# Cutlery tray for kitchen drawers

## Who it is for
- Households that keep cutlery in a plain, undivided drawer.
- Sold through retail chains, 50,000 a year.

## What it must do
- Keep five kinds apart: table knives, forks and table spoons (each up to 210 mm long), teaspoons (up to 150 mm), and cooking spoons and long knives (up to 280 mm).
- Give every kind a compartment at least 50 mm wide and 30 mm deep, so that fingers can reach in.
- Look like part of good kitchen furniture when the drawer is open.

## What it must fit
- It lies loose in a drawer measuring 280 mm wide, 370 mm deep and 50 mm high inside.
- Empty mass: 0.7 kg at most.

## Loads and use
- It carries 3 kg of cutlery, spread out or heaped in one compartment.
- Users lift it out full, holding two opposite sides.
- The floor may sag 1 mm at most under the full load, also after years, so that knife tips do not slip under the partitions.
- Misuse: a hand's full push of 150 N, sideways and midway between a partition's supports, must not break the partition.
- The drawer gets slammed.

## Environment and standards
- Indoor kitchen air, with some spilt water in the drawer.
- Wiped with a damp cloth; never put in a dishwasher.
- Surfaces suitable for food contact (EC 1935/2004).

## Cost
- Shelf price about €20, so at most €6 to make, packed.
- Processes and suppliers are open.

---

## What the drawer and the cutlery fix

The drawer allows 280 × 370 × 50 mm. Full, the tray weighs about 3.63 kg, or 36 N, and hangs from two walls. The floor sees 30 N, at worst all in one compartment. The hardest case is the 150 N push on a thin partition.

## Five kinds in 280 mm

I take 7.5 mm walls and 4.5 mm dividers, settled below, and test layouts at the minimum 50 mm bay.

| Question | Option | At the brief's limits | Result |
|---|---|---|---|
| Layout | Five bays side by side | 5 × 50 + 4 × 4.5 + 2 × 7.5 = 283 mm wide | Too wide |
| | Long tools crosswise | 280 + 15 = 295 mm wide | Too wide |
| | Four lengthwise bays, three of them shortened for a teaspoon bay in front | 4 × 50 + 3 × 4.5 + 15 = 228.5 mm wide | Chosen |
| Frame | Moulded plastic | Cheap per piece, but not furniture | Rejected |
| | Laminated bamboo strip | Visible grain, long straight stock | Chosen |
| Floor | 3 mm MDF, held at its edges only | Sags 1.1 mm new, about three times that after creep | Fails |
| | 3 mm MDF glued to the dividers | Spans one bay at a time, but only until pushes peel the dividers off | Fails |
| | 5 mm MDF, held at its edges only | 0.41 mm new with a middle bay heaped, about 1.2 mm after creep | Fails |
| | 6 mm MDF, held at its edges only | Stiff enough, but the tray weighs about 710 g | Fails |
| | 5 mm birch plywood, held at its edges only | 0.33 mm new with a middle bay heaped, about 0.66 mm after creep | Chosen |
| Corner | Plain butt | The floor groove shows at the wall ends | Rejected |
| | Mitre | No shoulder to locate the walls in the clamp | Rejected |
| | Rebate | Hides the groove and locates the end wall | Chosen |

The chosen layout has room to spare, so I widen the bays to 55.25 and 55.5 mm. The tray becomes 250 mm wide, which leaves 30 mm of the drawer's width for fingers when lifting. The three shortened bays are 235.5 mm long, the long bay 320 mm, and the teaspoon bay 175.25 × 80 mm. Outside length is 335 mm. A height of 45 mm leaves 5 mm under the drawer's limit.

## A floor that must not open a slit

The floor is 5 mm birch plywood, painted matt black on faces and edges. It sits in a groove in all four walls, over a 4 mm lip, so it stays clear of spilt water. It enters each groove by 3 mm.

Held only at its edges, 3 mm MDF would be a plate of 235 × 320 mm: 0.0068 × 0.0004 N/mm² × 235⁴ / 7,400 N·mm = 1.1 mm. Creep takes that well past the limit. Dividers glued to it would be ribs, but a hand's push can peel them off, so the floor has to do without them. Thicker MDF doesn't get there: 30 N heaped in a middle bay bends such a plate about 1.7 times as far as 30 N spread out, so 5 mm is too soft after creep, and 6 mm is too heavy.

The plywood's face grain runs across the tray, the short way, where I count on 10,000 N/mm². A heaped middle bay puts 30 / 235.5 = 0.127 N on each millimetre of the floor's length. Taken as separate strips across the tray, each loaded at midspan, the floor sags 0.127 × 235³ / (48 × 10,000 × 10.4) = 0.33 mm. Creep about doubles that in plywood, to 0.66 mm; even tripled, as in MDF, it would be 0.99 mm. A heaped teaspoon bay bends the floor less, because the front wall holds it right there.

Every divider still has a square lower edge, glued to the floor all along. While that glue holds, the dividers are ribs and the sag is smaller still.

## Dividers against a full push

A short divider spans 235.5 mm. If the floor glue gives no help and the ends are free to turn, the stress is (150 × 235.5 / 4) / (36 × 4.5² / 6) = 73 MPa. Laminated bamboo breaks at roughly 100 MPa. A 3.5 mm divider would reach 120 MPa, so I take 4.5 mm. The long divider is worse off: pushed away from the cross divider, it has only that glued joint to hold it between the end walls. If the joint lets go, it spans 320 mm and reaches (150 × 320 / 4) / 121.5 = 99 MPa at midspan. At its housing, 82 mm from the front wall, only 3 mm is left, and the stress is 75 × 82 / (36 × 3² / 6) = 114 MPa, enough to break it.

All eight divider ends sit in housings, 3 mm deep in walls and 1.5 mm deep in other dividers. Their flanks stop a divider from shifting or tipping when the drawer is slammed. A divider has 0.5 mm of end play, so it goes in without bowing.

## Walls that hold three cuts

The 7.5 mm wall leaves 4 mm behind the 3.5 mm groove, 4.5 mm behind a housing and 3.5 mm at the corner lap. The rebate is 4 mm deep, deeper than the groove, so the groove can run the whole length of the strip and still be hidden.

Each corner glues over about 475 mm². If the whole 36 N passed through the four corners, that would be 9 / 475 = 0.02 MPa.

## Two profiles, one sheet

At 50,000 a year and €6, the joints must not need much handling. One moulder pass gives the wall profile with its groove, outer rounds and inner chamfers; another gives the divider profile with its rounded top. After that, bamboo needs only cuts across the grain. The same aim picks painted birch plywood for the floor instead of a bamboo panel.

| Piece | Count | Material | Size, mm | Process | What it asks of the shape |
|---|---|---|---|---|---|
| Left, right wall | 1 each | Bamboo | 335 × 45 × 7.5 | Crosscut moulded strip; rout | All joints on the inner face; corners finished by sanding |
| Rear, front wall | 1 each | Bamboo | 243 × 45 × 7.5 | Crosscut same strip; rout | Square ends; housings run out into the groove |
| Long divider | 1 | Bamboo | 325.5 × 36 × 4.5 | Crosscut thinner strip; rout | Housing right across the strip |
| Cross divider | 1 | Bamboo | 179.25 × 36 × 4.5 | As the long divider | Both housings on one face |
| Short divider | 2 | Bamboo | 239.5 × 36 × 4.5 | Crosscut | Plain strip |
| Base | 1 | Birch plywood | 326 × 241 × 5 | Panel saw; paint | Stock thickness, plain rectangle; face grain along the 241 mm side |

Housings are 4.7 mm wide. A 4 mm cutter can give each flank its own pass and leaves 0.2 mm for glue.

We buy laminated bamboo, birch plywood sanded to 5 ± 0.2 mm, glues, paint and varnish. There are no screws, pins or feet.

## Putting it together around the floor

1. Lay the painted base on a flat 4 mm pad in a square jig.
2. Push the rear and front walls onto its edges, with spots of PUR hot-melt in the grooves, since this grips paint.
3. Glue the rebates with cross-linking PVA, push on the side walls likewise, clamp and compare the diagonals.
4. Press in the long divider from above, then the cross divider, then the two short ones: PVA in the housings, a bead of hot-melt under each foot.
5. Sand the rim level, which also removes what paint and glue add under the dividers. Ease the edges and finish the corners.
6. Spray the whole tray with clear food-safe varnish.

## Check against the brief

- **Five kinds, lengths:** met; 235.5 mm for 210, 175.25 mm for 150, 320 mm for 280.
- **Compartment width and depth:** met; 55.25 mm at the narrowest for 50 mm, 36 mm deep for 30 mm.
- **Drawer:** met; 250 × 335 × 45 mm in 280 × 370 × 50 mm.
- **Mass:** met; 518 cm³ of bamboo × 0.70 + 393 cm³ of plywood × 0.68 = about 630 g. That leaves 70 g below the 700 g limit for glue, paint, varnish and denser stock, to be confirmed by weighing finished trays.
- **3 kg and lifting full:** strength met by calculation, with 0.02 MPa in the corner glue, where PVA holds more than 1 MPa even on end grain. The grip is to be tested, since the walls have no handholds and a centred tray leaves fingers only 15 mm a side.
- **Floor sag:** met by calculation; 0.33 mm new and about 0.66 mm after creep, against 1 mm allowed, with a middle bay heaped and no help from the dividers. Sag after years is still to be tested.
- **150 N push:** open, and to be tested. The short dividers reach 73 MPa at most, but the long and cross dividers have only 3.0 mm left behind their housings. There the cross divider reaches about 80 MPa, and the long divider about 114 MPa if its joint to the cross divider lets go. The long divider must therefore get thicker before release; 6 mm would keep it below 60 MPa. The glue under a pushed divider is the weak spot: I estimate that it starts to peel above about 25 N. Every divider can be pushed, so in time all of them may come loose from the floor. The 5 mm plywood then still keeps the sag limit, held only at its edges.
- **Slamming:** to be tested. Without feet, the tray itself can slide up to 35 mm in the drawer.
- **Damp cloth and spilt water:** to be tested. Paint and varnish only slow the uptake of water.
- **Food contact:** to be tested on the finished coatings.
- **Furniture look:** to be judged on samples; bamboo grain and hidden joints serve it.
- **Cost at 50,000 a year:** not costed. Two shared profiles, stock plywood and no hardware serve it, though plywood costs more than MDF. Quotes for material, work and packing have to be added up against the €6 before release.

One more trade-off: the groove is 0.2 mm wider than the painted base, but even plywood sanded to thickness varies by about ±0.2 mm. The play can therefore run from nothing to 0.4 mm. A wider groove would ease assembly but show a larger gap.

design.py (build123d, millimetres) builds the pieces and their assembly, and ends with product, the parts list, where each made piece names the folder of its shop programs. Its other words: bodies: what moves as one, the first standing still; joins: how the copies of a body hold; order: each copy with the way it comes from, and how far; carries: the load of its use; yearly: how many are made in a year; spec: the ratings, loads, sizes and flows of such a product.

FILE: design.py
"""Bamboo cutlery tray: a rebated frame, a black base in a groove, and four housed dividers glued onto it."""
from build123d import *


WIDTH = 250
LENGTH = 335
HEIGHT = 45
WALL = 7.5
DIVIDER = 4.5
EDGE_R = 1.5  # outer edges of the frame
EASE = 0.5  # break on the inner edges, where hands reach in
PITCH = 60  # of the three lengthwise dividers
CROSS_BAY = 80  # clear, from the front wall to the cross divider

REBATE = 4  # depth of the corner joint in the side walls
WALL_HOUSING = 3  # depth of a divider's seat in a wall
DIVIDER_HOUSING = 1.5  # depth of its seat in another divider
FIT = 0.2  # room for glue across a housing or groove
END_PLAY = 0.5  # along a divider, so that it goes in without bowing

BASE = 5  # stock birch plywood, stiff enough without the dividers
PAINT = 0.05  # on each face of the base
LIP = 4  # wall under the base
GROOVE_DEPTH = 3.5  # seat of the base in all four walls
BASE_PLAY = 0.5  # at each edge of the base

INNER_WIDTH = WIDTH - 2 * WALL
INNER_LENGTH = LENGTH - 2 * WALL
FLOOR = LIP + BASE
DIVIDER_HEIGHT = HEIGHT - FLOOR  # what paint and glue add is sanded off with the rim
GROOVE_WIDTH = BASE + 2 * PAINT + FIT
HOUSING_WIDTH = DIVIDER + FIT
END_WALL_LENGTH = INNER_WIDTH + 2 * REBATE
BASE_WIDTH = INNER_WIDTH + 2 * (GROOVE_DEPTH - BASE_PLAY)
BASE_LENGTH = INNER_LENGTH + 2 * (GROOVE_DEPTH - BASE_PLAY)

# Centre lines of the dividers, from the middle of the tray
SHORT_XS = [-PITCH, 0]
LONG_X = PITCH
CROSS_Y = -INNER_LENGTH / 2 + CROSS_BAY + DIVIDER / 2

# A divider spans the floors of its two housings, less the end play
CROSS_LEFT = -INNER_WIDTH / 2 - WALL_HOUSING
CROSS_RIGHT = LONG_X - DIVIDER / 2 + DIVIDER_HOUSING
SHORT_FRONT = CROSS_Y + DIVIDER / 2 - DIVIDER_HOUSING
SHORT_REAR = INNER_LENGTH / 2 + WALL_HOUSING
LONG_LENGTH = INNER_LENGTH + 2 * WALL_HOUSING - END_PLAY
CROSS_LENGTH = CROSS_RIGHT - CROSS_LEFT - END_PLAY
SHORT_LENGTH = SHORT_REAR - SHORT_FRONT - END_PLAY
CROSS_X = (CROSS_LEFT + CROSS_RIGHT) / 2
SHORT_Y = (SHORT_FRONT + SHORT_REAR) / 2

# Housings along each strip, from its middle
LEFT_HOUSINGS = [CROSS_Y]
REAR_HOUSINGS = [*SHORT_XS, LONG_X]
FRONT_HOUSINGS = [-LONG_X]
LONG_HOUSINGS = [-CROSS_Y]
CROSS_HOUSINGS = [CROSS_X - x for x in SHORT_XS]


def wall(length, housings=(), rebated=False):
    """A wall along x, standing on z = 0, with its inner face on y = 0 looking to -y."""
    with BuildPart() as strip:
        Box(length, WALL, HEIGHT, align=(Align.CENTER, Align.MIN, Align.MIN))
        # The foot has the same edges as the rim
        chamfer(strip.edges().filter_by(Axis.X).group_by(Axis.Y)[0], EASE)
        outer_edges = strip.faces().sort_by(Axis.Y)[-1].edges()
        if rebated:
            # The ends are the tray's rounded corners, and lap over the end walls
            fillet(outer_edges + strip.edges().filter_by(Axis.Y), EDGE_R)
            with BuildSketch(Plane.XZ):
                with GridLocations(length - WALL, 0, 2, 1):
                    Rectangle(WALL, HEIGHT, align=(Align.CENTER, Align.MIN))
            extrude(amount=-REBATE, mode=Mode.SUBTRACT)
        else:
            fillet(outer_edges.filter_by(Axis.X), EDGE_R)
        # Groove for the base
        with BuildSketch(Plane.XZ):
            with Locations((0, LIP)):
                Rectangle(length, GROOVE_WIDTH, align=(Align.CENTER, Align.MIN))
        extrude(amount=-GROOVE_DEPTH, mode=Mode.SUBTRACT)
        if housings:
            # Housings run from the rim down into the groove
            with BuildSketch(Plane.XZ):
                with Locations([(x, FLOOR) for x in housings]):
                    Rectangle(HOUSING_WIDTH, DIVIDER_HEIGHT, align=(Align.CENTER, Align.MIN))
            extrude(amount=-WALL_HOUSING, mode=Mode.SUBTRACT)
    return strip.part


def divider(length, housings=()):
    """A divider centred on the x axis, standing on z = 0, with its housings looking to -y."""
    with BuildPart() as strip:
        Box(length, DIVIDER, DIVIDER_HEIGHT, align=(Align.CENTER, Align.CENTER, Align.MIN))
        # The lower edge stays square, as the glue face for the base
        fillet(strip.edges().filter_by(Axis.X).group_by(Axis.Z)[-1], EASE)
        if housings:
            with BuildSketch(Plane.XZ.offset(DIVIDER / 2)):
                with Locations([(x, 0) for x in housings]):
                    Rectangle(HOUSING_WIDTH, DIVIDER_HEIGHT, align=(Align.CENTER, Align.MIN))
            extrude(amount=-DIVIDER_HOUSING, mode=Mode.SUBTRACT)
    return strip.part


def make_left_wall():
    return wall(LENGTH, LEFT_HOUSINGS, rebated=True)


def make_right_wall():
    return wall(LENGTH, rebated=True)


def make_rear_wall():
    return wall(END_WALL_LENGTH, REAR_HOUSINGS)


def make_front_wall():
    return wall(END_WALL_LENGTH, FRONT_HOUSINGS)


def make_long_divider():
    return divider(LONG_LENGTH, LONG_HOUSINGS)


def make_cross_divider():
    return divider(CROSS_LENGTH, CROSS_HOUSINGS)


def make_short_divider():
    return divider(SHORT_LENGTH)


def make_base():
    with BuildPart() as panel:
        with BuildSketch():
            Rectangle(BASE_WIDTH, BASE_LENGTH)
        extrude(amount=BASE)
    return panel.part


if __name__ == "__main__":
    short_divider = make_short_divider()
    assembly = Compound(children=[
        Location((-INNER_WIDTH / 2, 0, 0), (0, 0, 90)) * make_left_wall(),  # Left wall-1
        Location((INNER_WIDTH / 2, 0, 0), (0, 0, -90)) * make_right_wall(),  # Right wall-1
        Location((0, INNER_LENGTH / 2, 0)) * make_rear_wall(),  # Rear wall-1
        Location((0, -INNER_LENGTH / 2, 0), (0, 0, 180)) * make_front_wall(),  # Front wall-1
        Location((0, 0, LIP)) * make_base(),  # Base-1
        Location((LONG_X, 0, FLOOR), (0, 0, -90)) * make_long_divider(),  # Long divider-1
        Location((CROSS_X, CROSS_Y, FLOOR), (0, 0, 180)) * make_cross_divider(),  # Cross divider-1
        *[Location((x, SHORT_Y, FLOOR), (0, 0, 90)) * short_divider for x in SHORT_XS],  # Short divider
    ])

BAMBOO = {"material": "bamboo", "finish": "bamboo"}

product = {
    "name": "Bamboo cutlery tray",
    "yearly": 50000,
    "pieces": {
        "Left wall": {"folder": "left_wall", **BAMBOO},
        "Right wall": {"folder": "right_wall", **BAMBOO},
        "Rear wall": {"folder": "rear_wall", **BAMBOO},
        "Front wall": {"folder": "front_wall", **BAMBOO},
        "Long divider": {"folder": "long_divider", **BAMBOO},
        "Cross divider": {"folder": "cross_divider", **BAMBOO},
        "Short divider": {"folder": "short_divider", **BAMBOO},
        # Birch plywood, face grain across the tray, sealed on faces and edges with food-safe paint
        "Base": {"folder": "base", "material": "plywood", "finish": "matt black paint"},
    },
    "bodies": {"tray": []},
    "joins": [
        # Bamboo is glued bare with PVA; the tray is then sanded and varnished as one
        ["Rear wall-1", "Left wall-1", "glue"],
        ["Rear wall-1", "Right wall-1", "glue"],
        ["Front wall-1", "Left wall-1", "glue"],
        ["Front wall-1", "Right wall-1", "glue"],
        ["Long divider-1", "Rear wall-1", "glue"],
        ["Long divider-1", "Front wall-1", "glue"],
        ["Cross divider-1", "Left wall-1", "glue"],
        ["Cross divider-1", "Long divider-1", "glue"],
        ["Short divider-1", "Rear wall-1", "glue"],
        ["Short divider-1", "Cross divider-1", "glue"],
        ["Short divider-2", "Rear wall-1", "glue"],
        ["Short divider-2", "Cross divider-1", "glue"],
        # The base takes PUR hot-melt, which grips its paint: a few spots in each groove
        *[["Base-1", f"{side} wall-1", "glue"] for side in ("Left", "Right", "Rear", "Front")],
        # A bead of it all along each divider makes the divider a rib of the base
        ["Long divider-1", "Base-1", "glue"],
        ["Cross divider-1", "Base-1", "glue"],
        ["Short divider-1", "Base-1", "glue"],
        ["Short divider-2", "Base-1", "glue"],
    ],
    "order": [
        {"put": ["Base-1"]},  # on a pad in the jig, which backs it while the dividers are pressed on
        {"put": ["Rear wall-1"], "from": [0, 1, 0], "travel": 2 * WALL},
        {"put": ["Front wall-1"], "from": [0, -1, 0], "travel": 2 * WALL},
        {"put": ["Left wall-1"], "from": [-1, 0, 0], "travel": 2 * WALL},
        {"put": ["Right wall-1"], "from": [1, 0, 0], "travel": 2 * WALL},
        {"put": ["Long divider-1"], "from": [0, 0, 1], "travel": HEIGHT},
        {"put": ["Cross divider-1"], "from": [0, 0, 1], "travel": HEIGHT},
        {"put": ["Short divider-1", "Short divider-2"], "from": [0, 0, 1], "travel": HEIGHT},
    ],
    "carries": [{"on": ["Base-1"], "newtons": 30}],  # 3 kg of cutlery
    "spec": {
        "size": [WIDTH, LENGTH, HEIGHT],
        "grams": 630,
        # A hand's full push across the longest free spans
        "loads": [{"on": copy, "newtons": 150, "way": [1, 0, 0], "at": [x, SHORT_Y, FLOOR + DIVIDER_HEIGHT / 2]}
                  for copy, x in (("Short divider-1", SHORT_XS[0]), ("Long divider-1", LONG_X))],
    },
}
